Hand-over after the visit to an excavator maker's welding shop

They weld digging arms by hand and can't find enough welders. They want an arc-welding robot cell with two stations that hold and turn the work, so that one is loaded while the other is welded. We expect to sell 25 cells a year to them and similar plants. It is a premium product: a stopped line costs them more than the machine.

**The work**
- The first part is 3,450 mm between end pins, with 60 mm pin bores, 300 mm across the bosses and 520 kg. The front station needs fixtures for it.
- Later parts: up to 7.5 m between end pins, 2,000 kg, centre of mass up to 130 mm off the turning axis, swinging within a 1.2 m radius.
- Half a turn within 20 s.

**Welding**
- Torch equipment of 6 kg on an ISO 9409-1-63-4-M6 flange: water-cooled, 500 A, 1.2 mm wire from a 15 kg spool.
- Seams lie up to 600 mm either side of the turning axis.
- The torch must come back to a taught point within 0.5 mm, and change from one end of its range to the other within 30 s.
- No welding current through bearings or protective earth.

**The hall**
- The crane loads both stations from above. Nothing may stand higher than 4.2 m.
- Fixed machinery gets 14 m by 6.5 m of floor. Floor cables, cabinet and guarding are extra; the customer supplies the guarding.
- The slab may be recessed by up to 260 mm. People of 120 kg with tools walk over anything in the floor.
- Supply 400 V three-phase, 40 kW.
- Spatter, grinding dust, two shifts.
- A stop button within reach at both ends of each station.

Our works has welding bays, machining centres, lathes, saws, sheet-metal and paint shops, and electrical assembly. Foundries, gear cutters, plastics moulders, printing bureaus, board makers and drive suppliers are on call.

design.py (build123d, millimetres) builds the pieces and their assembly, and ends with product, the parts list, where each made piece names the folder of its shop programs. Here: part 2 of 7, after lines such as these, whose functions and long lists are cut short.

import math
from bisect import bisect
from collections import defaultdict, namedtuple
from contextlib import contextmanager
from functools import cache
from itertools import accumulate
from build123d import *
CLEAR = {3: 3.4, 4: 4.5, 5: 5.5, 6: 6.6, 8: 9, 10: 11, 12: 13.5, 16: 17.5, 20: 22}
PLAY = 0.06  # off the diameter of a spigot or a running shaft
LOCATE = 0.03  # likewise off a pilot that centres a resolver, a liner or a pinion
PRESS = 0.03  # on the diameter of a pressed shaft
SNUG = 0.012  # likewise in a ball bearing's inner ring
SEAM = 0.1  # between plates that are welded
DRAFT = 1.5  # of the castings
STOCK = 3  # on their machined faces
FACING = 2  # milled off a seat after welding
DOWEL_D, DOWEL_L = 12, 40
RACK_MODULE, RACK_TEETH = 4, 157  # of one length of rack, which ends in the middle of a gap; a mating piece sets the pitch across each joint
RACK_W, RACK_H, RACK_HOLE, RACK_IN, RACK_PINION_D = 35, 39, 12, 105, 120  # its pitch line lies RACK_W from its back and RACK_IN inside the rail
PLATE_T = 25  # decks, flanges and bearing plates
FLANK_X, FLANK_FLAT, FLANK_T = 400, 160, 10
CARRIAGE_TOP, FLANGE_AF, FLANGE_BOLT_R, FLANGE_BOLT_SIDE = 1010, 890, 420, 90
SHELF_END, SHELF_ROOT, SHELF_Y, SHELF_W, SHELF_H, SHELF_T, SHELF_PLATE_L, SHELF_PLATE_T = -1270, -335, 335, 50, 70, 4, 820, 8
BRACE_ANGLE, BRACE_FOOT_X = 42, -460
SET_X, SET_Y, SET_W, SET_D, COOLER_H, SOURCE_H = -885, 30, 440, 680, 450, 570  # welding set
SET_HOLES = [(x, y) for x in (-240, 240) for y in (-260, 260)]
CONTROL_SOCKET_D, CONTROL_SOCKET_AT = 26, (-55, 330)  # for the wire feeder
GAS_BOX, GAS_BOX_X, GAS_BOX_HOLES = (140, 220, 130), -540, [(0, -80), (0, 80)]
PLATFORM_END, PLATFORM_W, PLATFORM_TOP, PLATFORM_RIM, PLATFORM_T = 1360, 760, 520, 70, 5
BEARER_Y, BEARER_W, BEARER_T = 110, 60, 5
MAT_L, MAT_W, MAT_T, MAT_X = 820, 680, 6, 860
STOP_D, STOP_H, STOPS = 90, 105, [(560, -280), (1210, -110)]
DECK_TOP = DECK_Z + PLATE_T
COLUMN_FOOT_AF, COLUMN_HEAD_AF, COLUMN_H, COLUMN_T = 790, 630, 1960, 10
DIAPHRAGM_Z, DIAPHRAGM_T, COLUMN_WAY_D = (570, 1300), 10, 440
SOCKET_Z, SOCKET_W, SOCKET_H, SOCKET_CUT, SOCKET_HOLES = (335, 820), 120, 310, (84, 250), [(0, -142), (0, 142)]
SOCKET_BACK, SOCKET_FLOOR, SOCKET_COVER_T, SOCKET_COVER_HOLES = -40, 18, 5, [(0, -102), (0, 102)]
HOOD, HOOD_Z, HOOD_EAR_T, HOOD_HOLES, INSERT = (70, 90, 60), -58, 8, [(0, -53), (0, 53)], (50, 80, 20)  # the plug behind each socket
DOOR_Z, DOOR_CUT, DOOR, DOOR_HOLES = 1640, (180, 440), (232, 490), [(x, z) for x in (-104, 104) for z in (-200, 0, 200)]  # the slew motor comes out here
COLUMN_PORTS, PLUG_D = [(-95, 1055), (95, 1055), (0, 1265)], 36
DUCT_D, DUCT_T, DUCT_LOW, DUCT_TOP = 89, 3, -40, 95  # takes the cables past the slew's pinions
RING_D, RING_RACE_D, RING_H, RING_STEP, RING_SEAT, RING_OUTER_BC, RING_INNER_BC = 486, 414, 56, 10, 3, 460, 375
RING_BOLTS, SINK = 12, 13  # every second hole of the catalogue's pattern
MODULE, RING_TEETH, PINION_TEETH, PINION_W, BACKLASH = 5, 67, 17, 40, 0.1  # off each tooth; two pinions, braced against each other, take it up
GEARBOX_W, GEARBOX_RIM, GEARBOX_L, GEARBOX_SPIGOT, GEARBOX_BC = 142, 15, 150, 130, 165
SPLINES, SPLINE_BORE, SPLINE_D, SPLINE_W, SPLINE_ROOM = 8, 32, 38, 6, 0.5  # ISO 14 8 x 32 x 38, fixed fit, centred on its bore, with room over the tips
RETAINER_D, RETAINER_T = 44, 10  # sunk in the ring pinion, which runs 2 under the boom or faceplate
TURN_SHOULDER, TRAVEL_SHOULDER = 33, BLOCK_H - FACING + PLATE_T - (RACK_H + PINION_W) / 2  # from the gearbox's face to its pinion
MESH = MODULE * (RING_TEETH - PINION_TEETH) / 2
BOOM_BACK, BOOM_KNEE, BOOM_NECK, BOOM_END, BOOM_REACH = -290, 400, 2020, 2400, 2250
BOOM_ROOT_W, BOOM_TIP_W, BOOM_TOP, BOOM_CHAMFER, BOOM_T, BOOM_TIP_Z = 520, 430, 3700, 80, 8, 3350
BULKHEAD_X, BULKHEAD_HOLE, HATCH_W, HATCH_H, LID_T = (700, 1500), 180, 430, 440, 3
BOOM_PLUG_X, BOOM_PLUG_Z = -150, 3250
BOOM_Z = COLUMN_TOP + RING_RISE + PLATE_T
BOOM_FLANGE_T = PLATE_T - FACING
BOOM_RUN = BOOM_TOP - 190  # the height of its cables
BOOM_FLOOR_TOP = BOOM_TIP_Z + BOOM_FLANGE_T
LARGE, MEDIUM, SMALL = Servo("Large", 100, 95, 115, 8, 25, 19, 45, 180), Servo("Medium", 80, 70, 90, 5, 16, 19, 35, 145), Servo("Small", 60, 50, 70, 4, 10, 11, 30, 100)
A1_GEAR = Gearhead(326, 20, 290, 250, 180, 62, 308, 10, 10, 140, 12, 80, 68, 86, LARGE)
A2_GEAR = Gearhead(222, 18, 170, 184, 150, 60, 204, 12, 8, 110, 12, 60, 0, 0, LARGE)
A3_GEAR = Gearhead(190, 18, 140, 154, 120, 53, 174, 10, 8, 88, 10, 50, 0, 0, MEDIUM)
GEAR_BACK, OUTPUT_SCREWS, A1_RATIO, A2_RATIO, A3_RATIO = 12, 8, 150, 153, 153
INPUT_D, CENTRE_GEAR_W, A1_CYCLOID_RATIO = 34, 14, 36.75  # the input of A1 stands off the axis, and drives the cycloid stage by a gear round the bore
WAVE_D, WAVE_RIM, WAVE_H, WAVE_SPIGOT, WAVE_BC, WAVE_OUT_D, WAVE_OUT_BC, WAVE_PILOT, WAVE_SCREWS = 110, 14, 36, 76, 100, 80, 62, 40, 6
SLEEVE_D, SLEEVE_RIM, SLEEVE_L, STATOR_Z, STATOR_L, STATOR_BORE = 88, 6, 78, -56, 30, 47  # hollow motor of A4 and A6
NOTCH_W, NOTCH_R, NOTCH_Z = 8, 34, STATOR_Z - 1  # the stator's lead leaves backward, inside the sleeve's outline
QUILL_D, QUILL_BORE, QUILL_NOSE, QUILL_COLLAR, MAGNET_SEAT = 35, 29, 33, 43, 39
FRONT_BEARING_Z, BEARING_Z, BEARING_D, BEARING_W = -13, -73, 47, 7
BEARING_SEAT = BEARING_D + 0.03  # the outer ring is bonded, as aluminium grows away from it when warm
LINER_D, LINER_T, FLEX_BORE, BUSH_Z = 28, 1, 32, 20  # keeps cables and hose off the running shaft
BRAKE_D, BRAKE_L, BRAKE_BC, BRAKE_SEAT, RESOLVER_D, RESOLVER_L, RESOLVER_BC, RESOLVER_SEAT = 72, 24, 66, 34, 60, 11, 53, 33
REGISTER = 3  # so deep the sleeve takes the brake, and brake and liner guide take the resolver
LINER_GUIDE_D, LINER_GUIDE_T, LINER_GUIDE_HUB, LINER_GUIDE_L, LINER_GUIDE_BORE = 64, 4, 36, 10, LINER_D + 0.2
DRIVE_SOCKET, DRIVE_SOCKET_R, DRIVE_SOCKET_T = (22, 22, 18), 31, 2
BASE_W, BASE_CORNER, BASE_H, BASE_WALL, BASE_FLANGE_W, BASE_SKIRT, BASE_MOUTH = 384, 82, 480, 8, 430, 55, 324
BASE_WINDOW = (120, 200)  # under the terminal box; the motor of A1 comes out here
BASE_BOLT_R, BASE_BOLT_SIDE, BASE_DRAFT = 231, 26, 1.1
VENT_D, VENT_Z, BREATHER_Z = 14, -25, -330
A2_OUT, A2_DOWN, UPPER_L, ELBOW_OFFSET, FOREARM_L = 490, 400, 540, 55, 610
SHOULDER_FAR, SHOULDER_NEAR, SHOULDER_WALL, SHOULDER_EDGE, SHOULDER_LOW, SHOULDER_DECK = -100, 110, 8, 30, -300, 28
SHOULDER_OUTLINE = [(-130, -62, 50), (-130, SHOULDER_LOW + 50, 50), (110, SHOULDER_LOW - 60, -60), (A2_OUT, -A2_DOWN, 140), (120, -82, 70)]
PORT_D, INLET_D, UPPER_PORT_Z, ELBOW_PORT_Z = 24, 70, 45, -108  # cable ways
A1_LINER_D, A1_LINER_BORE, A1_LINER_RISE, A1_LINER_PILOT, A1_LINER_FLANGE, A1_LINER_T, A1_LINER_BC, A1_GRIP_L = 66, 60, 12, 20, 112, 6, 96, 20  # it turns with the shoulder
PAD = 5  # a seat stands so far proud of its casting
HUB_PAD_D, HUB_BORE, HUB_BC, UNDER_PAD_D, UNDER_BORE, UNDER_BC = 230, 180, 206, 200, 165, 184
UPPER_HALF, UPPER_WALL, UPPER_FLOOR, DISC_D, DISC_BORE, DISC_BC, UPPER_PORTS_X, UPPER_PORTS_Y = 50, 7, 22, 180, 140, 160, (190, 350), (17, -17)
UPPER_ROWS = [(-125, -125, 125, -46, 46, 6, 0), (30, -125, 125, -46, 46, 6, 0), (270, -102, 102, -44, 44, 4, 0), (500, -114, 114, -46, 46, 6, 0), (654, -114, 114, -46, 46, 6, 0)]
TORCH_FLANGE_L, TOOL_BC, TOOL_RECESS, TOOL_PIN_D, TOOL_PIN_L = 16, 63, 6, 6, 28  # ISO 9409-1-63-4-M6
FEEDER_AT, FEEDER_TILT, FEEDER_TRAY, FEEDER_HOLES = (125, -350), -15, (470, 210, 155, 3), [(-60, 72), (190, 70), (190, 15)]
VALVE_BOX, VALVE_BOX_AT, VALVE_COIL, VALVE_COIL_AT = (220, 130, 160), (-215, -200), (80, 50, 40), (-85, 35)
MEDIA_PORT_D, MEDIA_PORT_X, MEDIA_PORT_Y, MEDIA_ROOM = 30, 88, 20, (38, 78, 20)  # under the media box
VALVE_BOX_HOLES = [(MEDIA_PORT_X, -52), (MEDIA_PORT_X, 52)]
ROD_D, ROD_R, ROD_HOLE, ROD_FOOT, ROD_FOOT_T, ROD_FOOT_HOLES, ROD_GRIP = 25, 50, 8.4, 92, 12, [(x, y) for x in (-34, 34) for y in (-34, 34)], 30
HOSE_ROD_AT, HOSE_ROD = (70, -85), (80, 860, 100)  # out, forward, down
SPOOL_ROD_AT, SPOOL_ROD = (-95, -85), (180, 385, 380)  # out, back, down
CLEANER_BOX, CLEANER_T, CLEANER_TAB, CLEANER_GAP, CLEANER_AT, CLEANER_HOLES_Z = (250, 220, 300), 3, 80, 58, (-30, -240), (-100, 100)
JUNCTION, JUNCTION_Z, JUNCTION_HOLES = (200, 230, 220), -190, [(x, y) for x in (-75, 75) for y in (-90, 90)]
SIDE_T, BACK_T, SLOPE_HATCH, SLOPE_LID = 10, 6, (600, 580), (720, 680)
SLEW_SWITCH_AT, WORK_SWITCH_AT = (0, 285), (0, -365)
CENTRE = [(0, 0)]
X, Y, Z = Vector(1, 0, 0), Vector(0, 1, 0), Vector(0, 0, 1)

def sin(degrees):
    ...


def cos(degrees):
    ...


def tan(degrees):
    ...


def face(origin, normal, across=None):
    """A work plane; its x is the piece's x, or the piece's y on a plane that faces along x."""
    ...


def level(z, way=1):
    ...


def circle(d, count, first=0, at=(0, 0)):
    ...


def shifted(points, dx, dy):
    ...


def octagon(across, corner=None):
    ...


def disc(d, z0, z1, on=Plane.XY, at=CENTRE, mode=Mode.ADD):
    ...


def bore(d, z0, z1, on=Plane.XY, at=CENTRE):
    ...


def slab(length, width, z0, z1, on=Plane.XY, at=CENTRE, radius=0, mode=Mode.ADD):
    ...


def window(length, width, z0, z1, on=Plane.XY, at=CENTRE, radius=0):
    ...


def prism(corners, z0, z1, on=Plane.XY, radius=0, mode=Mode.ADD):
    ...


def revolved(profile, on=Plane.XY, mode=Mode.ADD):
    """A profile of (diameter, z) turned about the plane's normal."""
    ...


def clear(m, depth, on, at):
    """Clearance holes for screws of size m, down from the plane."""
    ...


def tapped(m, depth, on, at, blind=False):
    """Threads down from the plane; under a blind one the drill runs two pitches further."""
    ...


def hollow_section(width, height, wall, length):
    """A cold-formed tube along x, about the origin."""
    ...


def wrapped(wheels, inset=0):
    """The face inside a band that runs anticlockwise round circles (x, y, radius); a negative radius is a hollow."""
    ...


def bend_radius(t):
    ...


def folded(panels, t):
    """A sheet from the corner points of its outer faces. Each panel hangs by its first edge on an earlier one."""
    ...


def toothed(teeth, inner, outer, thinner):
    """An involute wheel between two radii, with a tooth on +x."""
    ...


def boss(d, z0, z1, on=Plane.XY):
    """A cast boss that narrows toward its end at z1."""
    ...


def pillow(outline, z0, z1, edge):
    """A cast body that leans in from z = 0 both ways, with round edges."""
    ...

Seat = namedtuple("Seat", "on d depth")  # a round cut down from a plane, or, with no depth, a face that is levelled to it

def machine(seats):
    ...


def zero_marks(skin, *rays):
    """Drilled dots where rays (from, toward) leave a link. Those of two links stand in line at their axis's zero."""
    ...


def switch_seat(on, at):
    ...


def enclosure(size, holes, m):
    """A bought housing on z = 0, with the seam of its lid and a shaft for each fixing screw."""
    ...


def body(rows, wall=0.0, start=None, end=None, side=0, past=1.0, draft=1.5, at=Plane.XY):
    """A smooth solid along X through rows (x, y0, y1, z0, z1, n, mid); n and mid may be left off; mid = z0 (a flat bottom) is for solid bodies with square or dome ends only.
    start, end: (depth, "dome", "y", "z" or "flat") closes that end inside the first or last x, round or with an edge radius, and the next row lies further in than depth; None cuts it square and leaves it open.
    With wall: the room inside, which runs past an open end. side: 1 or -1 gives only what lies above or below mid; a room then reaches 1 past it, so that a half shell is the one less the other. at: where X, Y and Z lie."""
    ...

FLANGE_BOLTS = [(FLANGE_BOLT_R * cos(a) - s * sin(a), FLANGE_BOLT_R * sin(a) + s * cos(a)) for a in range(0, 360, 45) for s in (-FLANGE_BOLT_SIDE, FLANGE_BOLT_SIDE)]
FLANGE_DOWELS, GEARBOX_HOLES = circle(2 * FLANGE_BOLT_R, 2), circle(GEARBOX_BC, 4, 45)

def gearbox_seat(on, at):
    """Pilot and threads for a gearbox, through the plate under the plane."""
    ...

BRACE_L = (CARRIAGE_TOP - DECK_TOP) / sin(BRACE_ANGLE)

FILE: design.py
@cache
def make_shelf_brace():
    with BuildPart() as brace:
        hollow_section(SHELF_W, SHELF_W, SHELF_T, BRACE_L + 200)
        for s in (-1, 1):
            split(bisect_by=Plane((s * BRACE_L / 2, 0, 0), z_dir=(s * sin(BRACE_ANGLE), 0, -s * cos(BRACE_ANGLE))), keep=Keep.BOTTOM)
        bore(6, -SHELF_W / 2, SHELF_T - SHELF_W / 2)  # vent
    return brace.part


@cache
def make_shelf_plate():
    with BuildPart() as plate:
        slab(SHELF_PLATE_L - 15, 2 * SHELF_Y + 10, 0, SHELF_PLATE_T, at=[(SHELF_END + 15 + (SHELF_PLATE_L - 15) / 2, 0)], radius=5)
        tapped(8, SHELF_PLATE_T, level(SHELF_PLATE_T), shifted(SET_HOLES, SET_X, SET_Y))
        tapped(6, SHELF_PLATE_T, level(SHELF_PLATE_T), shifted(GAS_BOX_HOLES, GAS_BOX_X, 0))
    return plate.part


BEARER_H, BEARER_L = PLATFORM_TOP - PLATFORM_T - DECK_TOP, PLATFORM_END - FLANK_X - 30


@cache
def make_platform_bearer():
    with BuildPart() as bearer:
        hollow_section(BEARER_W, BEARER_H, BEARER_T, BEARER_L)
    return bearer.part


@cache
def make_platform():
    x0, x1, w, gap = FLANK_X + 20, PLATFORM_END, PLATFORM_W / 2, 2 * PLATFORM_T
    rims = [[(x0, y, 0), (x1 - gap, y, 0), (x1 - gap, y, -PLATFORM_RIM), (x0, y, -PLATFORM_RIM)] for y in (-w, w)]
    end = [(x1, gap - w, 0), (x1, w - gap, 0), (x1, w - gap, -PLATFORM_RIM), (x1, gap - w, -PLATFORM_RIM)]
    with BuildPart() as platform:
        folded([[(x0, -w, 0), (x1, -w, 0), (x1, w, 0), (x0, w, 0)], *rims, end], PLATFORM_T)
    return platform.part


@cache
def make_platform_mat():
    with BuildPart() as mat:
        slab(MAT_L, MAT_W, 0, MAT_T, at=[(MAT_X, 0)], radius=10)
        bore(STOP_D + 12, 0, MAT_T, at=STOPS)
    return mat.part


@cache
def make_drum_stop():
    with BuildPart() as stop:
        disc(STOP_D, 0, STOP_H)
    return stop.part


@cache
def make_water_cooler():
    front = face((0, -SET_D / 2, 0), -Y)
    with BuildPart() as cooler:
        slab(SET_W - 40, SET_D, 0, COOLER_H, radius=8)
        slab(SET_W + 80, 40, 0, 5, at=[(0, -260), (0, 260)])
        clear(8, 5, level(5), SET_HOLES)
        window(14, 280, -10, 0, front, [(x, 230) for x in range(20, 170, 28)])  # radiator slots
        disc(30, 0, 25, front, [(-40, 90), (-100, 90)])  # water couplings
    return cooler.part


@cache
def make_power_source():
    front = face((0, -SET_D / 2, COOLER_H), -Y)
    with BuildPart() as source:
        slab(SET_W - 40, SET_D, COOLER_H, COOLER_H + SOURCE_H, radius=8)
        window(190, 14, -10, 0, front, [(85, z) for z in range(70, 330, 32)])  # louvres
        window(330, 130, -6, 0, front, [(0, 460)], radius=8)  # control panel
        disc(44, -6, 20, front, [(90, 460)])
        disc(44, 0, 25, front, [(-110, 120), (-110, 250)])  # current sockets
        disc(CONTROL_SOCKET_D, 0, 25, front, [CONTROL_SOCKET_AT])
        slab(170, 220, COOLER_H + SOURCE_H, COOLER_H + SOURCE_H + 60, at=[(0, -170)], radius=8)  # robot interface
    return source.part


@cache
def make_welding_set_frame():
    top = COOLER_H + SOURCE_H
    with BuildPart() as frame:
        for y in (-SET_D / 2 - 12, SET_D / 2 - 18):
            slab(SET_W + 10, top + 25, -y - 30, -y, Plane.XZ, [(0, (top + 25) / 2)], radius=12)
        slab(30, SET_D, top - 5, top + 45, at=[(-SET_W / 2 + 10, 0), (SET_W / 2 - 10, 0)], radius=8)  # carrying rails
        window(SET_W - 40, SET_D, -1, top)
        window(SET_W - 50, COOLER_H - 50, -SET_D, SET_D, Plane.XZ, [(0, COOLER_H / 2 + 5)])
        window(SET_W - 50, SOURCE_H + 60, -SET_D, SET_D, Plane.XZ, [(0, COOLER_H + SOURCE_H / 2 + 50)])
        slab(SET_W, 30, top, top + 40, at=[(0, SET_D / 2 - 3)], radius=8)
    return frame.part


@cache
def make_gas_valve_box():
    with BuildPart() as box:
        enclosure(GAS_BOX, GAS_BOX_HOLES, 6)
    return box.part


# Column

COLUMN_LEAN = math.degrees(math.atan((COLUMN_FOOT_AF - COLUMN_HEAD_AF) / 2 / COLUMN_H))
COLUMN_FRONT = face((0, -COLUMN_FOOT_AF / 2, 0), (0, -cos(COLUMN_LEAN), sin(COLUMN_LEAN)))


def column_across(z):
    return COLUMN_FOOT_AF - 2 * z * tan(COLUMN_LEAN)


def column_half():
    ends = []
    for z in (COLUMN_T * sin(COLUMN_LEAN) + 0.1, COLUMN_H - 0.1):
        a = column_across(z) / 2
        ends.append([(x, y, z) for x, y in [(-a, -SEAM / 2), *octagon(2 * a)[4:], (a, -SEAM / 2)]])
    low, high = ends
    folded([[low[k], high[k], high[k + 1], low[k + 1]] for k in range(5)], COLUMN_T)


@cache
def make_column_front():
    with BuildPart() as shell:
        column_half()
        window(*SOCKET_CUT, -COLUMN_T, 0, COLUMN_FRONT, [(0, z) for z in SOCKET_Z], radius=6)
        tapped(6, COLUMN_T, COLUMN_FRONT, [p for z in SOCKET_Z for p in shifted(SOCKET_HOLES, 0, z)])
        bore(36, -COLUMN_T, 0, COLUMN_FRONT, COLUMN_PORTS)
    return shell.part


@cache
def make_column_back():
    with BuildPart() as shell:
        column_half()
        window(*DOOR_CUT, -COLUMN_T, 0, COLUMN_FRONT, [(0, DOOR_Z)], radius=30)
        tapped(6, COLUMN_T, COLUMN_FRONT, shifted(DOOR_HOLES, 0, DOOR_Z))
    return shell.part


@cache
def make_column_door():
    with BuildPart() as door:
        slab(*DOOR, 0, LID_T, radius=12)
        clear(6, LID_T, level(LID_T), DOOR_HOLES)
    return door.part


@cache
def make_column_foot():
    with BuildPart() as foot:
        prism(octagon(FLANGE_AF), 0, PLATE_T, radius=10)
        bore(COLUMN_WAY_D + 100, 0, PLATE_T)
        clear(16, PLATE_T, level(PLATE_T), FLANGE_BOLTS)
        bore(DOWEL_D, 0, PLATE_T, at=FLANGE_DOWELS)
    return foot.part


def diaphragm(z):
    prism(octagon(column_across(z + DIAPHRAGM_T) - 2 * COLUMN_T - SEAM), 0, DIAPHRAGM_T, radius=20)
    bore(COLUMN_WAY_D, 0, DIAPHRAGM_T)


@cache
def make_lower_diaphragm():
    with BuildPart() as plate:
        diaphragm(DIAPHRAGM_Z[0])
    return plate.part


@cache
def make_upper_diaphragm():
    with BuildPart() as plate:
        diaphragm(DIAPHRAGM_Z[1])
    return plate.part


OUTER_BOLTS, INNER_BOLTS = circle(RING_OUTER_BC, RING_BOLTS, 15), circle(RING_INNER_BC, RING_BOLTS, 15)
OUTER_SEAT, INNER_SEAT = (RING_D + 0.2, RING_RACE_D - 4), (RING_RACE_D + 0.2, 316)  # grooves that centre the two rings
KEY_WAY_D, KEY_WAY_AT = 22, (-RING_OUTER_BC / 2, 0)  # turned over each bolt of the outer ring, it lets a key through
PINIONS_AT = [(0, -MESH), (0, MESH)]
TOOLING_HOLES = [(x, y) for x in (-130, 130) for y in (-50, 50)]  # they hold the plate on the mill


def ring_groove(diameters, t=PLATE_T, depth=RING_SEAT):
    revolved([(diameters[0], 0), (diameters[0], -depth), (diameters[1], -depth), (diameters[1], 0)], mode=Mode.SUBTRACT)
    clear(6, t, level(0), TOOLING_HOLES)


def ring_seat(geared):
    """The seat of a slewing ring's outer ring in a plate under z = 0."""
    ring_groove(OUTER_SEAT)
    tapped(12, PLATE_T, level(0), OUTER_BOLTS)
    bore(DUCT_D + 2 * SEAM, -PLATE_T, 0)
    if geared:
        for at in PINIONS_AT:
            gearbox_seat(level(0), at)


@cache
def make_column_head():
    with BuildPart() as head:
        prism(octagon(COLUMN_HEAD_AF + 20), -PLATE_T, 0, radius=10)
        ring_seat(True)
        switch_seat(level(0), SLEW_SWITCH_AT)
    return head.part


@cache
def make_cable_duct():
    with BuildPart() as duct:
        ring(DUCT_D - 2 * DUCT_T, DUCT_D, DUCT_LOW, DUCT_TOP)
    return duct.part


SOCKET_MOUTH = face((0, HOOD_Z, SOCKET_BACK), -Z)


def keyed_insert(play):
    u, v = (INSERT[0] - play) / 2, (INSERT[1] - play) / 2
    return [(-u, -v), (u, -v), (u, v - 10), (u - 10, v), (-u, v)]


@cache
def make_panel_socket():
    with BuildPart() as socket:  # heavy-duty connector that mates inward. It is drawn out with its plug, and the harness parts here when the column is lifted off
        slab(SOCKET_W, SOCKET_H, 0, 5, radius=8)
        slab(SOCKET_CUT[0] - 4, SOCKET_CUT[1] - 4, SOCKET_BACK, 28, radius=8)
        window(SOCKET_CUT[0] - 24, SOCKET_CUT[1] - 24, SOCKET_FLOOR, 28, radius=4)
        prism(keyed_insert(0), -INSERT[2], 0, SOCKET_MOUTH, mode=Mode.SUBTRACT)
        tapped(5, 12, SOCKET_MOUTH, HOOD_HOLES)
        tapped(4, 10, level(SOCKET_FLOOR), SOCKET_COVER_HOLES)
        clear(6, 5, level(5), SOCKET_HOLES)
    return socket.part


@cache
def make_socket_cover():
    with BuildPart() as cover:  # shuts the socket's test terminals off from fingers, spatter and dust
        slab(SOCKET_CUT[0] - 26, SOCKET_CUT[1] - 26, 0, SOCKET_COVER_T, radius=4)
        slab(24, SOCKET_CUT[1] - 66, 0, 16, radius=4)
        clear(4, SOCKET_COVER_T, level(SOCKET_COVER_T), SOCKET_COVER_HOLES)
    return cover.part


@cache
def make_harness_plug():
    with BuildPart() as plug:
        slab(*HOOD[:2], 0, HOOD[2], radius=8)
        slab(HOOD[0], HOOD[1] + 30, 0, HOOD_EAR_T, radius=8)
        prism(keyed_insert(0.4), 0.5 - INSERT[2], 0)
        chamfer(plug.edges().group_by(Axis.Z)[0], 1)
        clear(5, HOOD_EAR_T, level(HOOD_EAR_T), HOOD_HOLES)
    return plug.part


# Slewing rings and their drives


@cache
def make_outer_ring():
    h, race, d = RING_H - RING_STEP, RING_RACE_D, RING_D - PLAY
    with BuildPart() as ring:
        revolved([(race, 0), (d - 2, 0), (d, 1), (d, h), (race, h), (race, 36), (race + 16, 28), (race, 20)])
        clear(12, h, level(h), OUTER_BOLTS)
        bore(20, h - SINK, h, at=OUTER_BOLTS)
    return ring.part


@cache
def make_inner_ring(geared):
    pitch, race = MODULE * RING_TEETH / 2, RING_RACE_D - PLAY
    with BuildPart() as ring:
        revolved([(2 * pitch - 7, RING_STEP), (race, RING_STEP), (race, 20), (race + 16, 28), (race, 36), (race, RING_H - 1), (race - 2, RING_H), (2 * pitch - 7, RING_H)])
        if geared:
            extrude(toothed(RING_TEETH, pitch - MODULE, pitch + 1.25 * MODULE, -BACKLASH), RING_H, dir=Z, mode=Mode.SUBTRACT)
        tapped(12, 24, level(RING_H), INNER_BOLTS)
    return ring.part


SPLINE_PLANES = [Plane(Rot(0, 0, 360 * k / SPLINES)) for k in range(SPLINES // 2)]
RING_HUB_L = PINION_W - RETAINER_T
RETAINER_SINK = 2.24 * 12  # ISO 10642 M12
RETAINER_PROFILE = [(CLEAR[12], 0), (RETAINER_D - 1, 0), (RETAINER_D, 0.5), (RETAINER_D, RETAINER_T - 0.5), (RETAINER_D - 1, RETAINER_T), (RETAINER_SINK, RETAINER_T), (CLEAR[12], RETAINER_T - (RETAINER_SINK - CLEAR[12]) / 2)]
RETAINER_RECESS = [(RETAINER_D + 2, PINION_W), (RETAINER_D + 1, PINION_W - 0.5), (RETAINER_D + 1, RING_HUB_L + 0.5), (RETAINER_D, RING_HUB_L)]


def splined_bore():
    revolved([(0, 0), (SPLINE_BORE + 2, 0), (SPLINE_BORE, 1), (SPLINE_BORE, PINION_W), (0, PINION_W)], mode=Mode.SUBTRACT)
    for plane in SPLINE_PLANES:
        window(SPLINE_D, SPLINE_W, 0, PINION_W, plane, radius=SPLINE_ROOM)


@cache
def make_ring_pinion():
    pitch = MODULE * PINION_TEETH / 2
    with BuildPart() as pinion:
        extrude(toothed(PINION_TEETH, pitch - 1.25 * MODULE, pitch + MODULE, BACKLASH), PINION_W, dir=Z)
        splined_bore()
        revolved([(0, PINION_W), *RETAINER_RECESS, (0, RING_HUB_L)], mode=Mode.SUBTRACT)
    return pinion.part


@cache
def make_pinion_retainer():
    with BuildPart() as retainer:  # its screw clamps the pinion against the shaft's shoulder
        revolved(RETAINER_PROFILE)
    return retainer.part


@cache
def make_rack_pinion():
    with BuildPart() as pinion:  # drawn to the tips of its teeth
        disc(RACK_PINION_D + 2 * RACK_MODULE, 0, PINION_W)
        splined_bore()
    return pinion.part


def servo_holes(servo, at=(0, 0)):
    return circle(servo.circle, 4, 45, at)


def servo_seat(servo, on, at=(0, 0)):
    bore(servo.spigot, -4, 0, on, [at])
    tapped(servo.screw, 2 * servo.screw, on, servo_holes(servo, at))


@cache
def make_gearbox_case():
    spigot, barrel = GEARBOX_SPIGOT - PLAY, GEARBOX_W - 4
    with BuildPart() as case:
        slab(GEARBOX_W, GEARBOX_W, -GEARBOX_RIM, 0, radius=10)
        bore(barrel, -GEARBOX_RIM, 0)
        revolved([(55, 22), (spigot - 2, 22), (spigot, 21), (spigot, 0), (barrel, 0), (barrel, -GEARBOX_L), (40, -GEARBOX_L), (40, -90), (116, -90), (116, -30), (55, -30)])  # the front bearing sits in the spigot
        clear(10, GEARBOX_RIM, level(0), GEARBOX_HOLES)
        servo_seat(LARGE, level(-GEARBOX_L, -1))
    return case.part


TURN_END, TRAVEL_END = TURN_SHOULDER + RING_HUB_L - 0.5, TRAVEL_SHOULDER + PINION_W - 0.5  # a shaft ends short of its pinion's hub


@cache
def make_gearbox_shaft(shoulder, end):
    d, tips = SPLINE_BORE - LOCATE, SPLINE_D - SPLINE_ROOM
    with BuildPart() as shaft:  # with the planet carrier, ISO 14 splines and a DIN 332 centre thread; the pinion slides on by hand
        for plane in SPLINE_PLANES:
            slab(SPLINE_D, SPLINE_W, shoulder, end, plane)
        revolved([(0, shoulder), (tips, shoulder), (tips, end - 1), (tips - 2, end), (0, end)], mode=Mode.INTERSECT)
        revolved([(0, -89.4), (115, -89.4), (115, -30.05), (55 - PLAY, -30.05), (55 - PLAY, shoulder), (d, shoulder), (d, end - 1), (d - 2, end), (0, end)])
        tapped(12, 24, level(end), CENTRE)
    return shaft.part


def input_hub(servo, d, z0, z1):
    """The clamp hub that takes a motor's shaft; its slit and screw belong to the bought unit."""
    disc(d, z0, z1)
    bore(servo.shaft, z0, servo.reach + 1)


@cache
def make_gearbox_hub():
    with BuildPart() as hub:
        input_hub(LARGE, 40 - PLAY, 6, GEARBOX_L - 90)
    return hub.part


def servo_lengths(servo):
    """Where the flange, the windings and the brake end, behind the mounting face."""
    return -round(0.1 * servo.flange), -round(0.6 * servo.length), -round(0.82 * servo.length)


@cache
def make_servo_stator(servo):
    flange, winding, _ = servo_lengths(servo)
    with BuildPart() as stator:
        prism(octagon(servo.flange, 0.08 * servo.flange), flange, 0)
        prism(octagon(servo.flange), winding, flange)
        disc(servo.spigot - PLAY, 0, 3)
        bore(servo.shaft + PLAY, winding, 3)
        bore(0.5 * servo.flange + 1, winding + 10, flange - 10)
        clear(servo.screw, -flange, level(0), servo_holes(servo))
    return stator.part


@cache
def make_servo_rotor(servo):
    flange, winding, brake = servo_lengths(servo)
    with BuildPart() as rotor:
        disc(servo.shaft, 6 - servo.length, servo.reach)
        disc(0.5 * servo.flange, winding + 10.05, flange - 10.05)  # magnets
        disc(0.7 * servo.flange, winding - 8, winding - 4)  # brake disc
        disc(0.4 * servo.flange, brake - 10, brake - 4)  # resolver rotor
    return rotor.part


@cache
def make_servo_brake(servo):
    _, winding, brake = servo_lengths(servo)
    with BuildPart() as case:
        prism(octagon(servo.flange - 2), brake, winding)
        bore(servo.shaft + 2, brake, winding)
        bore(0.7 * servo.flange + 2, winding - 8.3, winding - 3.7)
    return case.part


def servo_plugs(servo):
    """The mouths of the power plug and the resolver plug; both face +x."""
    return [Vector(0.5 * servo.flange, s * 0.14 * servo.flange, (servo_lengths(servo)[2] - servo.length) / 2) for s in (-1, 1)]


@cache
def make_servo_resolver(servo):
    brake = servo_lengths(servo)[2]
    with BuildPart() as cap:
        disc(0.7 * servo.flange, -servo.length, brake)
        for plug in servo_plugs(servo):
            disc(0.14 * servo.length, -0.3 * servo.flange, 0, face(plug, X))
        bore(0.4 * servo.flange + 1, 4 - servo.length, brake)
    return cap.part


# Boom


def boom_half(x):
    return (BOOM_ROOT_W + (BOOM_TIP_W - BOOM_ROOT_W) * (x - BOOM_BACK) / (BOOM_END - BOOM_BACK)) / 2


def boom_low(x):
    return BOOM_Z + (BOOM_FLOOR_TOP - BOOM_Z) * min(max((x - BOOM_KNEE) / (BOOM_NECK - BOOM_KNEE), 0), 1)


def boom_section(x, inset, low):
    w, top, c = boom_half(x) - inset, BOOM_TOP - inset, BOOM_CHAMFER - inset * (1 - tan(22.5))
    return [(w, low), (w, top - c), (w - c, top), (c - w, top), (-w, top - c), (-w, low)]


FLOOR_SLOPE = math.degrees(math.atan2(BOOM_FLOOR_TOP - BOOM_Z, BOOM_NECK - BOOM_KNEE))
FLOOR_L = (BOOM_NECK - BOOM_KNEE) / cos(FLOOR_SLOPE)
MITRE = BOOM_T * tan(22.5) + SEAM / 2  # an open corner seam: the inner edges of both plates meet
NOSE_X = BOOM_END + BOOM_CHAMFER
BOOM_PLUG = Plane((BOOM_PLUG_X, -boom_half(BOOM_PLUG_X), BOOM_PLUG_Z), z_dir=(boom_half(0) - boom_half(1), -1, 0))


@cache
def make_boom_shell():
    ends = (BOOM_BACK + SEAM, BOOM_END - MITRE)
    edge = lambda s, inside, z: [(x, s * (boom_half(x) - inside), z) for x in ends]
    top = lambda s: edge(s, BOOM_CHAMFER, BOOM_TOP)
    brow = lambda s: edge(s, 0, BOOM_TOP - BOOM_CHAMFER)
    hem = lambda s: [(x, s * boom_half(x), boom_low(x)) for x in (ends[1], BOOM_NECK, BOOM_KNEE, ends[0])]
    with BuildPart() as shell:
        folded([top(-1) + top(1)[::-1], *[top(s) + brow(s)[::-1] for s in (-1, 1)], *[brow(s) + hem(s) for s in (-1, 1)]], BOOM_T)
        bore(PORT_D, -BOOM_T - 1, 1, BOOM_PLUG)  # a spare cable way
    return shell.part


@cache
def make_boom_floor():
    root, tip = (boom_half(x) - BOOM_T - SEAM for x in (BOOM_KNEE, BOOM_NECK))
    with BuildPart() as floor:
        prism([(2, -root), (FLOOR_L, -tip), (FLOOR_L, tip), (2, root)], 0, BOOM_T)
    return floor.part


def bulkhead(x):
    low = boom_low(x + BOOM_T) + BOOM_T / cos(FLOOR_SLOPE) + 0.1
    prism(boom_section(x + BOOM_T, BOOM_T + SEAM, low), 0, BOOM_T, radius=14)
    bore(BULKHEAD_HOLE, 0, BOOM_T, at=[(0, BOOM_RUN)])


@cache
def make_root_bulkhead():
    with BuildPart() as plate:
        bulkhead(BULKHEAD_X[0])
    return plate.part


@cache
def make_tip_bulkhead():
    with BuildPart() as plate:
        bulkhead(BULKHEAD_X[1])
    return plate.part


@cache
def make_boom_root():
    back, front = boom_half(BOOM_BACK) + 12, boom_half(BOOM_KNEE) + 12
    with BuildPart() as root:  # drawn with its underside up
        prism([(BOOM_BACK - 25, -back), (BOOM_KNEE, -front), (BOOM_KNEE, front), (BOOM_BACK - 25, back)], -PLATE_T, 0, radius=10)
        ring_groove(INNER_SEAT)
        bore(200, -PLATE_T, 0)
        clear(12, PLATE_T, level(0), INNER_BOLTS)
        bore(KEY_WAY_D, -PLATE_T, 0, at=[KEY_WAY_AT])
    return root.part


BASE_BOLTS = [(BASE_BOLT_R * cos(a) - s * sin(a), BASE_BOLT_R * sin(a) + s * cos(a)) for a in range(45, 360, 90) for s in (-BASE_BOLT_SIDE, BASE_BOLT_SIDE)]
FLANGE_ISLAND_D = BASE_MOUTH - 30
BASE_DOWELS, FLANGE_TOOLING = circle(370, 2, 45), circle(FLANGE_ISLAND_D - 30, 4)


@cache
def make_boom_flange():
    back, w, front, c = BOOM_NECK - BOOM_REACH, BOOM_TIP_W / 2 + 12, NOSE_X - BOOM_REACH + 8, BOOM_CHAMFER + 4
    with BuildPart() as flange:
        prism([(back, -w), (front - c, -w), (front, c - w), (front, w - c), (front - c, w), (back, w)], 0, BOOM_FLANGE_T, radius=6)
        disc(FLANGE_ISLAND_D, -FACING, 0)  # stays as rolled when the seat is faced
        bore(BASE_MOUTH - 90, -FACING, BOOM_FLANGE_T)
        tapped(16, BOOM_FLANGE_T, level(BOOM_FLANGE_T), BASE_BOLTS)
        bore(DOWEL_D, 0, BOOM_FLANGE_T, at=BASE_DOWELS)
        clear(6, PLATE_T, level(BOOM_FLANGE_T), FLANGE_TOOLING)
    return flange.part


NOSE_HALF, NOSE_TOP, NOSE_RUN = BOOM_TIP_W / 2 - BOOM_CHAMFER, BOOM_TOP - BOOM_CHAMFER, BOOM_CHAMFER - MITRE * cos(45)
NOSE_RELIEF = (BOOM_T + bend_radius(BOOM_T)) * tan(22.5)


@cache
def make_boom_nose():
    w, low, run, relief = NOSE_HALF, BOOM_FLOOR_TOP - NOSE_TOP, NOSE_RUN, NOSE_RELIEF
    cheeks = [[(0, s * w, low), (0, s * w, -relief), (-run, s * (w + run), -relief), (-run, s * (w + run), low)] for s in (-1, 1)]
    brow = [(0, relief - w, 0), (0, w - relief, 0), (-run, w - relief, run), (-run, relief - w, run)]
    with BuildPart() as nose:
        folded([[(0, -w, low), (0, w, low), (0, w, 0), (0, -w, 0)], *cheeks, brow], BOOM_T)
    return nose.part


CORNER_TO_NOSE, CORNER_TO_SHELL = ((gap - BOOM_T / math.sqrt(3)) * math.sqrt(1.5) - SEAM for gap in (NOSE_RELIEF, MITRE))


@cache
def make_nose_corner():
    with BuildPart() as corner:
        prism(circle(4 * (BOOM_CHAMFER / math.sqrt(6) + (2 * CORNER_TO_NOSE + CORNER_TO_SHELL) / 3), 3, 90), -BOOM_T, 0, radius=8)
    return corner.part


HATCH_Z = BOOM_Z + 50 + HATCH_H / 2
BOOM_LID_HOLES = [(s * (HATCH_W / 2 + 16), z) for s in (-1, 1) for z in (-HATCH_H / 2, 0, HATCH_H / 2)]


@cache
def make_boom_end():
    with BuildPart() as plate:
        prism(boom_section(BOOM_BACK, 0, BOOM_Z), 0, SIDE_T)
        window(HATCH_W, HATCH_H, 0, SIDE_T, at=[(0, HATCH_Z)], radius=20)
        tapped(6, SIDE_T, level(SIDE_T), shifted(BOOM_LID_HOLES, 0, HATCH_Z))
    return plate.part


@cache
def make_boom_lid():
    with BuildPart() as lid:
        slab(HATCH_W + 60, HATCH_H + 50, 0, LID_T, radius=12)
        clear(6, LID_T, level(LID_T), BOOM_LID_HOLES)
    return lid.part


@cache
def make_lifting_eye():
    with BuildPart() as eye:
        slab(70, 40, 0, 16, radius=8)
        with Locations((0, 0, 46)):
            Torus(32, 9, rotation=(90, 0, 0))
    return eye.part


# Arm: bought gearing


def case_holes(gear):
    return circle(gear.circle, gear.screws, 180 / gear.screws)


def output_holes(gear):
    return circle(gear.out_circle, OUTPUT_SCREWS, 180 / OUTPUT_SCREWS)


def output_floor(gear):
    return gear.servo.reach + 6 - GEAR_BACK


@cache
def make_gearhead_case(gear):
    floor, d, spigot = output_floor(gear) - 0.05, gear.output, gear.spigot - PLAY
    with BuildPart() as case:
        revolved([(gear.bore, -GEAR_BACK), (spigot - 2, -GEAR_BACK), (spigot, 1 - GEAR_BACK), (spigot, 0), (gear.flange, 0), (gear.flange, gear.rim), (gear.barrel, gear.rim),
                  (gear.barrel, gear.height - 4), (d, gear.height - 4), (d, floor + 13), (d + 12, floor + 7), (d, floor + 1), (d, floor), (gear.bore, floor)])
        bore(INPUT_D, -GEAR_BACK, floor, at=[(gear.offset, 0)])
        if gear.offset:
            bore(2 * gear.offset - INPUT_D, floor - CENTRE_GEAR_W - 0.05, floor)
        servo_seat(gear.servo, level(-GEAR_BACK, -1), (gear.offset, 0))
        clear(gear.screw, gear.rim, level(gear.rim), case_holes(gear))
    return case.part


@cache
def make_gearhead_output(gear):
    floor, d, pilot = output_floor(gear), gear.output - PLAY, gear.pilot - PLAY
    with BuildPart() as output:
        revolved([(gear.bore, floor), (d, floor), (d, floor + 1), (d + 12, floor + 7), (d, floor + 13), (d, gear.height), (pilot, gear.height), (pilot, gear.height + 4), (pilot - 2, gear.height + 5), (gear.bore, gear.height + 5)])
        tapped(gear.out_screw, 20, level(gear.height), output_holes(gear))
    return output.part


@cache
def make_gearhead_input(gear):
    with BuildPart() as hub:
        input_hub(gear.servo, INPUT_D - PLAY, 6, gear.servo.reach + 5.5)
    return hub.part


@cache
def make_centre_gear(gear):
    top = output_floor(gear) - 0.05
    with BuildPart() as wheel:  # drawn to its pitch circle
        ring(gear.bore, 2 * gear.offset - INPUT_D - PLAY, top - CENTRE_GEAR_W, top)
    return wheel.part


WAVE_HOLES, WAVE_OUT_HOLES = circle(WAVE_BC, WAVE_SCREWS, 30), circle(WAVE_OUT_BC, OUTPUT_SCREWS, 180 / OUTPUT_SCREWS)
TOOL_PIN_AT, TOOL_PIN_IN = [(TOOL_BC / 2, 0)], (TOOL_PIN_L - TORCH_FLANGE_L) / 2

@cache
def make_circular_spline():
    spigot = WAVE_SPIGOT - PLAY
    with BuildPart() as case:  # with the outer ring of its crossed roller bearing
        revolved([(60, -4), (spigot - 1, -4), (spigot, -3.5), (spigot, 0), (WAVE_D, 0), (WAVE_D, WAVE_RIM), (88, WAVE_RIM), (88, 30), (72, 30), (72, 27), (80, 23), (72, 19), (72, 15.95), (60, 15.95)])
        clear(5, WAVE_RIM, level(WAVE_RIM), WAVE_HOLES)
    return case.part


@cache
def make_flexspline():
    d, pilot = 72 - PLAY, WAVE_PILOT - PLAY
    with BuildPart() as output:
        revolved([(FLEX_BORE, BUSH_Z), (QUILL_BORE, BUSH_Z), (QUILL_BORE, 16), (d, 16), (d, 19), (d + 8, 23), (d, 27), (d, 30.5), (WAVE_OUT_D, 30.5), (WAVE_OUT_D, WAVE_H), (pilot, WAVE_H), (pilot, WAVE_H + 2.5), (pilot - 1, WAVE_H + 3), (FLEX_BORE, WAVE_H + 3)])
        tapped(5, 13, level(WAVE_H), WAVE_OUT_HOLES)
        bore(TOOL_PIN_D + PLAY, WAVE_H - TOOL_PIN_IN, WAVE_H, at=TOOL_PIN_AT)  # the pilot centres the flange; the pin only clocks it, and slides in
    return output.part


@cache
def make_wave_generator():
    with BuildPart() as plug:
        ring(QUILL_NOSE, 60 - PLAY, -4, 15)
    return plug.part


LINER_TOP, LINER_BORE = WAVE_H + 2, LINER_D - 2 * LINER_T
BUSH_PROFILE = [(LINER_D + PLAY, BUSH_Z), (FLEX_BORE - 1, BUSH_Z), (FLEX_BORE - LOCATE, BUSH_Z + 0.5), (FLEX_BORE - LOCATE, LINER_TOP), (LINER_D + PLAY, LINER_TOP)]


@cache
def make_liner_bush():
    with BuildPart() as bush:
        revolved(BUSH_PROFILE)
    return bush.part


@cache
def make_liner(length):
    with BuildPart() as tube:
        ring(LINER_D - 2 * LINER_T, LINER_D, LINER_TOP - length, LINER_TOP)
    return tube.part


# Arm: the hollow motor of A4 and A6. z = 0 is the back of the reducer's flange

BRAKE_HOLES, RESOLVER_HOLES = circle(BRAKE_BC, 3, 30), circle(RESOLVER_BC, 4, 45)
BRAKE_Z = -SLEEVE_L - BRAKE_L
RESOLVER_Z = BRAKE_Z - RESOLVER_L
REGISTER_Z, SOCKETS_Z = -SLEEVE_L - REGISTER, RESOLVER_Z - LINER_GUIDE_T
LONG_LINER = LINER_TOP - RESOLVER_Z + LINER_GUIDE_L + 2
LINER_GUIDE_PROFILE = [(RESOLVER_D + 1, RESOLVER_Z + REGISTER), (LINER_GUIDE_D, RESOLVER_Z + REGISTER), (LINER_GUIDE_D, SOCKETS_Z), (LINER_GUIDE_HUB, SOCKETS_Z), (LINER_GUIDE_HUB, RESOLVER_Z - LINER_GUIDE_L),
                       (LINER_GUIDE_BORE, RESOLVER_Z - LINER_GUIDE_L), (LINER_GUIDE_BORE, RESOLVER_Z - 2), (LINER_GUIDE_BORE + 2, RESOLVER_Z - 1), (44, RESOLVER_Z - 1), (44, RESOLVER_Z),
                       (RESOLVER_D, RESOLVER_Z), (RESOLVER_D, RESOLVER_Z + REGISTER - 0.5)]
SHIELD_PROFILE = [(BEARING_SEAT + 1, -5), (WAVE_SPIGOT - PLAY, -5), (WAVE_SPIGOT - PLAY, STATOR_Z + STATOR_L + 0.5), (WAVE_SPIGOT - 1, STATOR_Z + STATOR_L), (69, STATOR_Z + STATOR_L), (69, FRONT_BEARING_Z - 1),
                  (BEARING_SEAT + 1, FRONT_BEARING_Z - 1), (BEARING_SEAT, FRONT_BEARING_Z - 0.5), (BEARING_SEAT, -5.5)]
SLEEVE_PROFILE = [(WAVE_SPIGOT + 1, 0), (WAVE_D, 0), (WAVE_D, -SLEEVE_RIM), (SLEEVE_D - PLAY, -SLEEVE_RIM), (SLEEVE_D - PLAY, REGISTER_Z + 1), (SLEEVE_D - 2, REGISTER_Z),
                  (BRAKE_D + 1, REGISTER_Z), (BRAKE_D, REGISTER_Z + 0.5), (BRAKE_D, -SLEEVE_L), (BEARING_D - 4, -SLEEVE_L),
                  (BEARING_D - 4, BEARING_Z), (BEARING_SEAT, BEARING_Z), (BEARING_SEAT, BEARING_Z + BEARING_W), (70, BEARING_Z + BEARING_W), (70, STATOR_Z), (WAVE_SPIGOT, STATOR_Z), (WAVE_SPIGOT, -0.5)]


@cache
def make_motor_sleeve():
    with BuildPart() as sleeve:
        revolved(SLEEVE_PROFILE)
        clear(5, SLEEVE_RIM, level(0), WAVE_HOLES)
        tapped(3, 8, level(-SLEEVE_L, -1), [(x, -y) for x, y in BRAKE_HOLES], blind=True)
        bore(NOTCH_W, REGISTER_Z, NOTCH_Z, at=[(0, NOTCH_R)])
        window(NOTCH_W, NOTCH_R, REGISTER_Z, NOTCH_Z, at=[(0, 1.5 * NOTCH_R)])
    return sleeve.part


@cache
def make_bearing_shield():
    with BuildPart() as shield:  # its skirt stands on the stator
        revolved(SHIELD_PROFILE)
    return shield.part


def quill_nose():
    """The end of a hollow shaft that is pressed through its front bearing and into a wave generator."""
    return [(QUILL_BORE, 14), (QUILL_NOSE - 1, 14), (QUILL_NOSE + PRESS, 13), (QUILL_NOSE + PRESS, -4), (QUILL_D - 0.6, -4), (QUILL_D + SNUG, -4.5), (QUILL_D + SNUG, FRONT_BEARING_Z), (MAGNET_SEAT, FRONT_BEARING_Z)]


QUILL_PROFILE = [*quill_nose(), (MAGNET_SEAT, FRONT_BEARING_Z - 3), (QUILL_COLLAR, FRONT_BEARING_Z - 3), (QUILL_COLLAR, STATOR_Z + STATOR_L),
                 (MAGNET_SEAT - PLAY, STATOR_Z + STATOR_L), (MAGNET_SEAT - PLAY, BEARING_Z + BEARING_W), (QUILL_D + SNUG, BEARING_Z + BEARING_W),
                 (QUILL_D + SNUG, -SLEEVE_L - 2), (BRAKE_SEAT - PLAY, -SLEEVE_L - 2), (BRAKE_SEAT - PLAY, BRAKE_Z), (RESOLVER_SEAT - PLAY, BRAKE_Z), (RESOLVER_SEAT - PLAY, RESOLVER_Z + 1),
                 (RESOLVER_SEAT - 1, RESOLVER_Z), (QUILL_BORE, RESOLVER_Z)]


@cache
def make_hollow_shaft():
    with BuildPart() as shaft:
        revolved(QUILL_PROFILE)
    return shaft.part


def ring(inner, outer, z0, z1):
    revolved([(inner, z0), (outer, z0), (outer, z1), (inner, z1)])


@cache
def make_hollow_stator():
    with BuildPart() as stator:
        ring(STATOR_BORE, WAVE_SPIGOT - PLAY, STATOR_Z, STATOR_Z + STATOR_L)
        ring(STATOR_BORE + 4, 66, STATOR_Z - 4, STATOR_Z + STATOR_L + 8)  # end turns
    return stator.part


@cache
def make_magnet_ring():
    with BuildPart() as rotor:
        ring(MAGNET_SEAT, STATOR_BORE - 1, STATOR_Z, STATOR_Z + STATOR_L)
    return rotor.part


@cache
def make_bearing_outer():
    with BuildPart() as outer:
        ring((QUILL_D + BEARING_D) / 2, BEARING_D, 0, BEARING_W)
    return outer.part


@cache
def make_bearing_inner():
    with BuildPart() as inner:
        ring(QUILL_D, (QUILL_D + BEARING_D) / 2 - PLAY, 0, BEARING_W)
    return inner.part


@cache
def make_hollow_brake():
    with BuildPart() as case:
        revolved([(58, -SLEEVE_L), (BRAKE_D - 1, -SLEEVE_L), (BRAKE_D - LOCATE, -SLEEVE_L - 0.5), (BRAKE_D - LOCATE, BRAKE_Z), (RESOLVER_D, BRAKE_Z), (RESOLVER_D, BRAKE_Z + REGISTER),
                  (QUILL_D + 2, BRAKE_Z + REGISTER), (QUILL_D + 2, -SLEEVE_L - 8.3), (58, -SLEEVE_L - 8.3)])
        clear(3, BRAKE_L, level(-SLEEVE_L), BRAKE_HOLES)
        tapped(3, 9, level(BRAKE_Z + REGISTER, -1), [(x, -y) for x, y in RESOLVER_HOLES])
    return case.part


@cache
def make_brake_disc():
    with BuildPart() as rotor:
        ring(BRAKE_SEAT, 57, -SLEEVE_L - 8, -SLEEVE_L - 2)
    return rotor.part


@cache
def make_resolver_stator():
    d, top = RESOLVER_D - LOCATE, BRAKE_Z + REGISTER
    with BuildPart() as stator:
        revolved([(44, RESOLVER_Z), (d - 1, RESOLVER_Z), (d, RESOLVER_Z + 0.5), (d, top - 0.5), (d - 1, top), (44, top)])
        clear(3, RESOLVER_L + REGISTER, level(top), RESOLVER_HOLES)
    return stator.part


@cache
def make_resolver_rotor():
    with BuildPart() as rotor:
        ring(RESOLVER_SEAT, 43.4, RESOLVER_Z + 2, BRAKE_Z)
    return rotor.part


@cache
def make_liner_guide():
    with BuildPart() as guide:  # the liner's rear end turns in it, greased, and so stays clear of the motor's shaft
        revolved(LINER_GUIDE_PROFILE)
        clear(3, LINER_GUIDE_T, level(RESOLVER_Z), RESOLVER_HOLES)
    return guide.part


@cache
def make_drive_sockets():
    length, width, height = DRIVE_SOCKET
    with BuildPart() as sockets:  # power on +y, signal on -y; they pass the link's bore with the motor
        ring(44, RESOLVER_D, SOCKETS_Z - DRIVE_SOCKET_T, SOCKETS_Z)
        slab(length, width, SOCKETS_Z - height, SOCKETS_Z, at=[(0, s * DRIVE_SOCKET_R) for s in (-1, 1)], radius=2)
        for s in (-1, 1):
            prism([(-7, -5), (7, -5), (7, 2), (4, 5), (-7, 5)], -8, 0, face((length / 2, s * DRIVE_SOCKET_R, SOCKETS_Z - height / 2), X), mode=Mode.SUBTRACT)  # keyed mouth
        clear(3, DRIVE_SOCKET_T, level(SOCKETS_Z), RESOLVER_HOLES)
    return sockets.part


# Arm: castings. Each is its skin less its core, with seats and holes cut afterwards


def pad(d, on, back):
    """A raised seat with its stock."""
    return boss(d, -back, STOCK, on) if abs(on.z_dir.Z) > 0.9 else boss(d, -back, 2 * STOCK, on) - roof(on, d)


def roof(on, width):
    """Air over a seat that stands across the parting at z = 0: its stock falls away both ways, so that it draws."""
    ridge, side = STOCK - 1.5 + width / 2 * tan(DRAFT), Plane(on.origin, x_dir=Z, z_dir=Z.cross(on.z_dir))
    corners = [(-width, ridge - width * tan(DRAFT)), (0, ridge), (width, ridge - width * tan(DRAFT)), (width, 40), (-width, 40)]
    return Solid.extrude(side.offset(-400) * Face(Wire.make_polygon(corners)), side.z_dir * 800)


def neck(d, on, back):
    """The part of a core that forms a bore, with stock, and runs on as its print."""
    return boss(d - 2 * STOCK - 2 * back * tan(DRAFT), -back, 30, on)


def base_section(across, corner, z):
    with BuildSketch(level(z)) as outline:
        Polygon(*octagon(across, corner), align=None)
        fillet(outline.vertices(), 24 - (BASE_W - min(across, BASE_W)) / 2)
    return outline.sketch


def base_side(turn):
    return Plane(Rot(0, 0, turn) * Pos(0, -BASE_W / 2, -PLATE_T) * Rot(90 + BASE_DRAFT, 0, 0))


BASE_SEAT = level(BASE_SKIRT - BASE_H, -1)
BASE_SEATS = [Seat(level(0), 1.3 * BASE_FLANGE_W, 0), Seat(BASE_SEAT, A1_GEAR.flange + 4, 0), Seat(BASE_SEAT, A1_GEAR.spigot, PLATE_T + 1)]
CLEANER_FIXINGS = [(CLEANER_TAB / 2 - CLEANER_AT[0], CLEANER_AT[1] + PLATE_T + z) for z in CLEANER_HOLES_Z]


@cache
def base_skin():
    with BuildPart() as skin:
        extrude(base_section(BASE_FLANGE_W, 76, -PLATE_T), PLATE_T + STOCK, dir=Z, taper=DRAFT)
        extrude(base_section(BASE_W, BASE_CORNER, -PLATE_T), PLATE_T - BASE_H, dir=Z, taper=BASE_DRAFT)
    return skin.part


@cache
def base_core():
    floor = BASE_SEAT.origin.Z
    with BuildPart() as core:
        extrude(base_section(BASE_W - 2 * BASE_WALL, BASE_CORNER - 5, -PLATE_T), -BASE_H, dir=Z, taper=BASE_DRAFT)
        window(BASE_W, BASE_W, floor - STOCK, floor + PLATE_T - 5)
        disc(A1_GEAR.spigot - 2 * STOCK, floor - STOCK, floor + PLATE_T)
        add(boss(BASE_MOUTH, -PLATE_T, 35))
        slab(*BASE_WINDOW, -BASE_WALL - 5, 0, base_side(-90), [(0, JUNCTION_Z)], radius=15)
    return core.part


@cache
def make_arm_base():
    with BuildPart() as base:
        add(base_skin() - base_core())
        machine(BASE_SEATS)
        clear(16, PLATE_T, level(0), BASE_BOLTS)
        tapped(A1_GEAR.screw, PLATE_T - 5, BASE_SEAT, case_holes(A1_GEAR))
        tapped(8, BASE_WALL + 1, base_side(180), CLEANER_FIXINGS)
        tapped(6, BASE_WALL + 1, base_side(-90), shifted(JUNCTION_HOLES, 0, JUNCTION_Z))
        bore(DOWEL_D, -PLATE_T, 0, at=BASE_DOWELS)
        bore(VENT_D, -BASE_WALL - 1, 0, base_side(90), [(0, VENT_Z)])
        tapped(16, BASE_WALL + 1, base_side(0), [(0, BREATHER_Z)])
        zero_marks(base_skin(), ((0, 0, 12 - BASE_H), X))
    return base.part


@cache
def make_breather():
    with BuildPart() as breather:
        revolved([(0, -12), (16, -12), (16, 0), (60, 0), (60, 18), (50, 24), (0, 24)])
    return breather.part


# The shoulder, the upper arm and the elbow lie in the arm's plane: y is up, and z points to the feeder's side

A2_AT = (A2_OUT, -A2_DOWN)
SHOULDER_TOP, SHOULDER_UNDER = face((0, 0, 0), Y), face((0, SHOULDER_LOW - PAD, 0), -Y)
SHOULDER_SEAT, SHOULDER_HUB = face((*A2_AT, SHOULDER_FAR - PAD), -Z), face((*A2_AT, SHOULDER_NEAR + PAD), Z)
SHOULDER_SEATS = [Seat(SHOULDER_SEAT, HUB_PAD_D + 10, 0), Seat(SHOULDER_SEAT, A2_GEAR.spigot, 28), Seat(SHOULDER_HUB, HUB_PAD_D + 10, 0), Seat(SHOULDER_HUB, HUB_BORE, 22),
                  Seat(SHOULDER_TOP, A1_GEAR.output + 20, 0), Seat(SHOULDER_TOP, A1_GEAR.pilot, SHOULDER_DECK + 1), Seat(SHOULDER_UNDER, UNDER_PAD_D + 10, 0), Seat(SHOULDER_UNDER, UNDER_BORE, 22)]
HUB_HOLES, UNDER_HOLES, A1_LINER_HOLES = circle(HUB_BC, 6), circle(UNDER_BC, 4, 45), circle(A1_LINER_BC, 4, 45)
SHOULDER_PORTS, SHOULDER_PLUGS = [(290, -240), (256, -240)], [(240, -240), (305, -240)]
MEDIA_PORTS = shifted([(MEDIA_PORT_X, -MEDIA_PORT_Y), (MEDIA_PORT_X, MEDIA_PORT_Y)], *VALVE_BOX_AT)  # welding cable; gas, water and the feeder's lead
SHOULDER_DRAINS = [(x, z) for x in (-120, 112) for z in (-62, 62)]  # they also hold it on the mill
FEEDER_PLACE = Pos(*FEEDER_AT, SHOULDER_NEAR) * Rot(0, 0, FEEDER_TILT)


@cache
def shoulder_skin():
    skin = pillow(wrapped(SHOULDER_OUTLINE), SHOULDER_FAR, SHOULDER_NEAR, SHOULDER_EDGE)
    return skin.fuse(pad(HUB_PAD_D, SHOULDER_SEAT, 20), pad(HUB_PAD_D, SHOULDER_HUB, 20), pad(A1_GEAR.output + 6, SHOULDER_TOP, 45), pad(UNDER_PAD_D - 6, SHOULDER_UNDER, 38))


@cache
def shoulder_core():
    w = SHOULDER_WALL
    room = pillow(wrapped(SHOULDER_OUTLINE, w), SHOULDER_FAR + w, SHOULDER_NEAR - w, SHOULDER_EDGE - w)
    room = room.cut(boss(HUB_PAD_D, -20, 0, SHOULDER_SEAT), boss(HUB_PAD_D, -16, 0, SHOULDER_HUB), boss(A1_GEAR.output + 10, -SHOULDER_DECK, 0, SHOULDER_TOP), boss(UNDER_PAD_D, -17, 0, SHOULDER_UNDER))
    return room.fuse(neck(A2_GEAR.spigot, SHOULDER_SEAT, 30), neck(HUB_BORE, SHOULDER_HUB, 30), neck(A1_GEAR.pilot, SHOULDER_TOP, 35), neck(UNDER_BORE, SHOULDER_UNDER, 35))


@cache
def make_shoulder():
    near = level(SHOULDER_NEAR)
    with BuildPart() as shoulder:
        add(shoulder_skin() - shoulder_core())
        machine(SHOULDER_SEATS)
        clear(A1_GEAR.out_screw, SHOULDER_DECK, SHOULDER_TOP, output_holes(A1_GEAR))
        tapped(A2_GEAR.screw, 20, SHOULDER_SEAT, case_holes(A2_GEAR))
        tapped(5, 10, SHOULDER_HUB, HUB_HOLES, blind=True)
        tapped(5, 10, SHOULDER_UNDER, UNDER_HOLES, blind=True)
        tapped(8, SHOULDER_WALL, Plane(FEEDER_PLACE), FEEDER_HOLES)
        tapped(8, SHOULDER_WALL, near, shifted(ROD_FOOT_HOLES, *HOSE_ROD_AT) + shifted(ROD_FOOT_HOLES, *SPOOL_ROD_AT) + shifted(VALVE_BOX_HOLES, *VALVE_BOX_AT))
        tapped(5, SHOULDER_DECK, SHOULDER_TOP, A1_LINER_HOLES)
        bore(MEDIA_PORT_D, -SHOULDER_WALL, 0, near, MEDIA_PORTS)
        bore(PORT_D, -SHOULDER_WALL, 0, near, SHOULDER_PLUGS)  # through these the harness is led to its ports
        bore(PORT_D, SHOULDER_FAR, SHOULDER_FAR + SHOULDER_WALL, at=SHOULDER_PORTS)
        bore(CLEAR[6], SHOULDER_FAR - SHOULDER_NEAR, -SHOULDER_NEAR, Plane(FEEDER_PLACE), FEEDER_HOLES)  # for the screws that hold it on the mill
        clear(6, A2_DOWN, SHOULDER_TOP, SHOULDER_DRAINS)
        zero_marks(shoulder_skin(), ((BASE_W / 2, -100, 10), Y), ((*A2_AT, SHOULDER_FAR + SHOULDER_EDGE + 5), -Y))
    return shoulder.part


A1_LINER_TOP = SHOULDER_DECK + A1_GEAR.height + GEAR_BACK + A1_LINER_RISE
A1_LINER_PROFILE = [(A1_LINER_BORE, -A1_LINER_T), (A1_LINER_FLANGE, -A1_LINER_T), (A1_LINER_FLANGE, 0), (A1_GEAR.pilot - 0.4, 0), (A1_GEAR.pilot - 0.4, A1_LINER_PILOT - 1), (A1_GEAR.pilot - 2.4, A1_LINER_PILOT),
                    (A1_LINER_D, A1_LINER_PILOT), (A1_LINER_D, A1_LINER_TOP - 0.5), (A1_LINER_D - 1, A1_LINER_TOP), (A1_LINER_BORE + 3, A1_LINER_TOP), (A1_LINER_BORE, A1_LINER_TOP - 8)]


@cache
def make_a1_liner():
    with BuildPart() as tube:  # z = 0 is the underside of the shoulder's deck; its flared mouth stands above the reducer
        revolved(A1_LINER_PROFILE)
        clear(5, A1_LINER_T, level(0), A1_LINER_HOLES)
    return tube.part


@cache
def make_hub_cover():
    with BuildPart() as cover:
        disc(HUB_PAD_D - 2, 0, LID_T)
        clear(5, LID_T, level(LID_T), HUB_HOLES)
    return cover.part


@cache
def make_shoulder_hatch():
    with BuildPart() as cover:
        disc(UNDER_PAD_D, 0, LID_T)
        clear(5, LID_T, level(LID_T), UNDER_HOLES)
    return cover.part


UPPER_ENDS = dict(start=(125, "z"), end=(114, "z"), draft=2.5)
UPPER_HUBS = [(face((x, 0, UPPER_HALF), Z), face((x, 0, -UPPER_HALF), -Z), gear) for x, gear in ((0, A2_GEAR), (UPPER_L, A3_GEAR))]
UPPER_SEATS = [seat for inner, outer, gear in UPPER_HUBS for seat in (Seat(inner, gear.output + 20, 0), Seat(inner, gear.pilot, UPPER_FLOOR + 4), Seat(outer, DISC_D + 10, 0), Seat(outer, DISC_BORE, 2 * UPPER_HALF - UPPER_FLOOR))]
DISC_HOLES = circle(DISC_BC, 4, 45)


@cache
def upper_arm_skin():
    return body(UPPER_ROWS, **UPPER_ENDS).fuse(*[p for inner, outer, gear in UPPER_HUBS for p in (pad(gear.output + 4, inner, 25), pad(DISC_D, outer, 25))])


@cache
def upper_arm_core():
    room = body(UPPER_ROWS, UPPER_WALL, **UPPER_ENDS).cut(*[p for inner, outer, gear in UPPER_HUBS for p in (boss(gear.output, -UPPER_FLOOR - 2, 0, inner), boss(DISC_D - 4, -17, 0, outer))])
    return room.fuse(*[p for inner, outer, gear in UPPER_HUBS for p in (neck(gear.pilot, inner, 30), neck(DISC_BORE, outer, 25))])
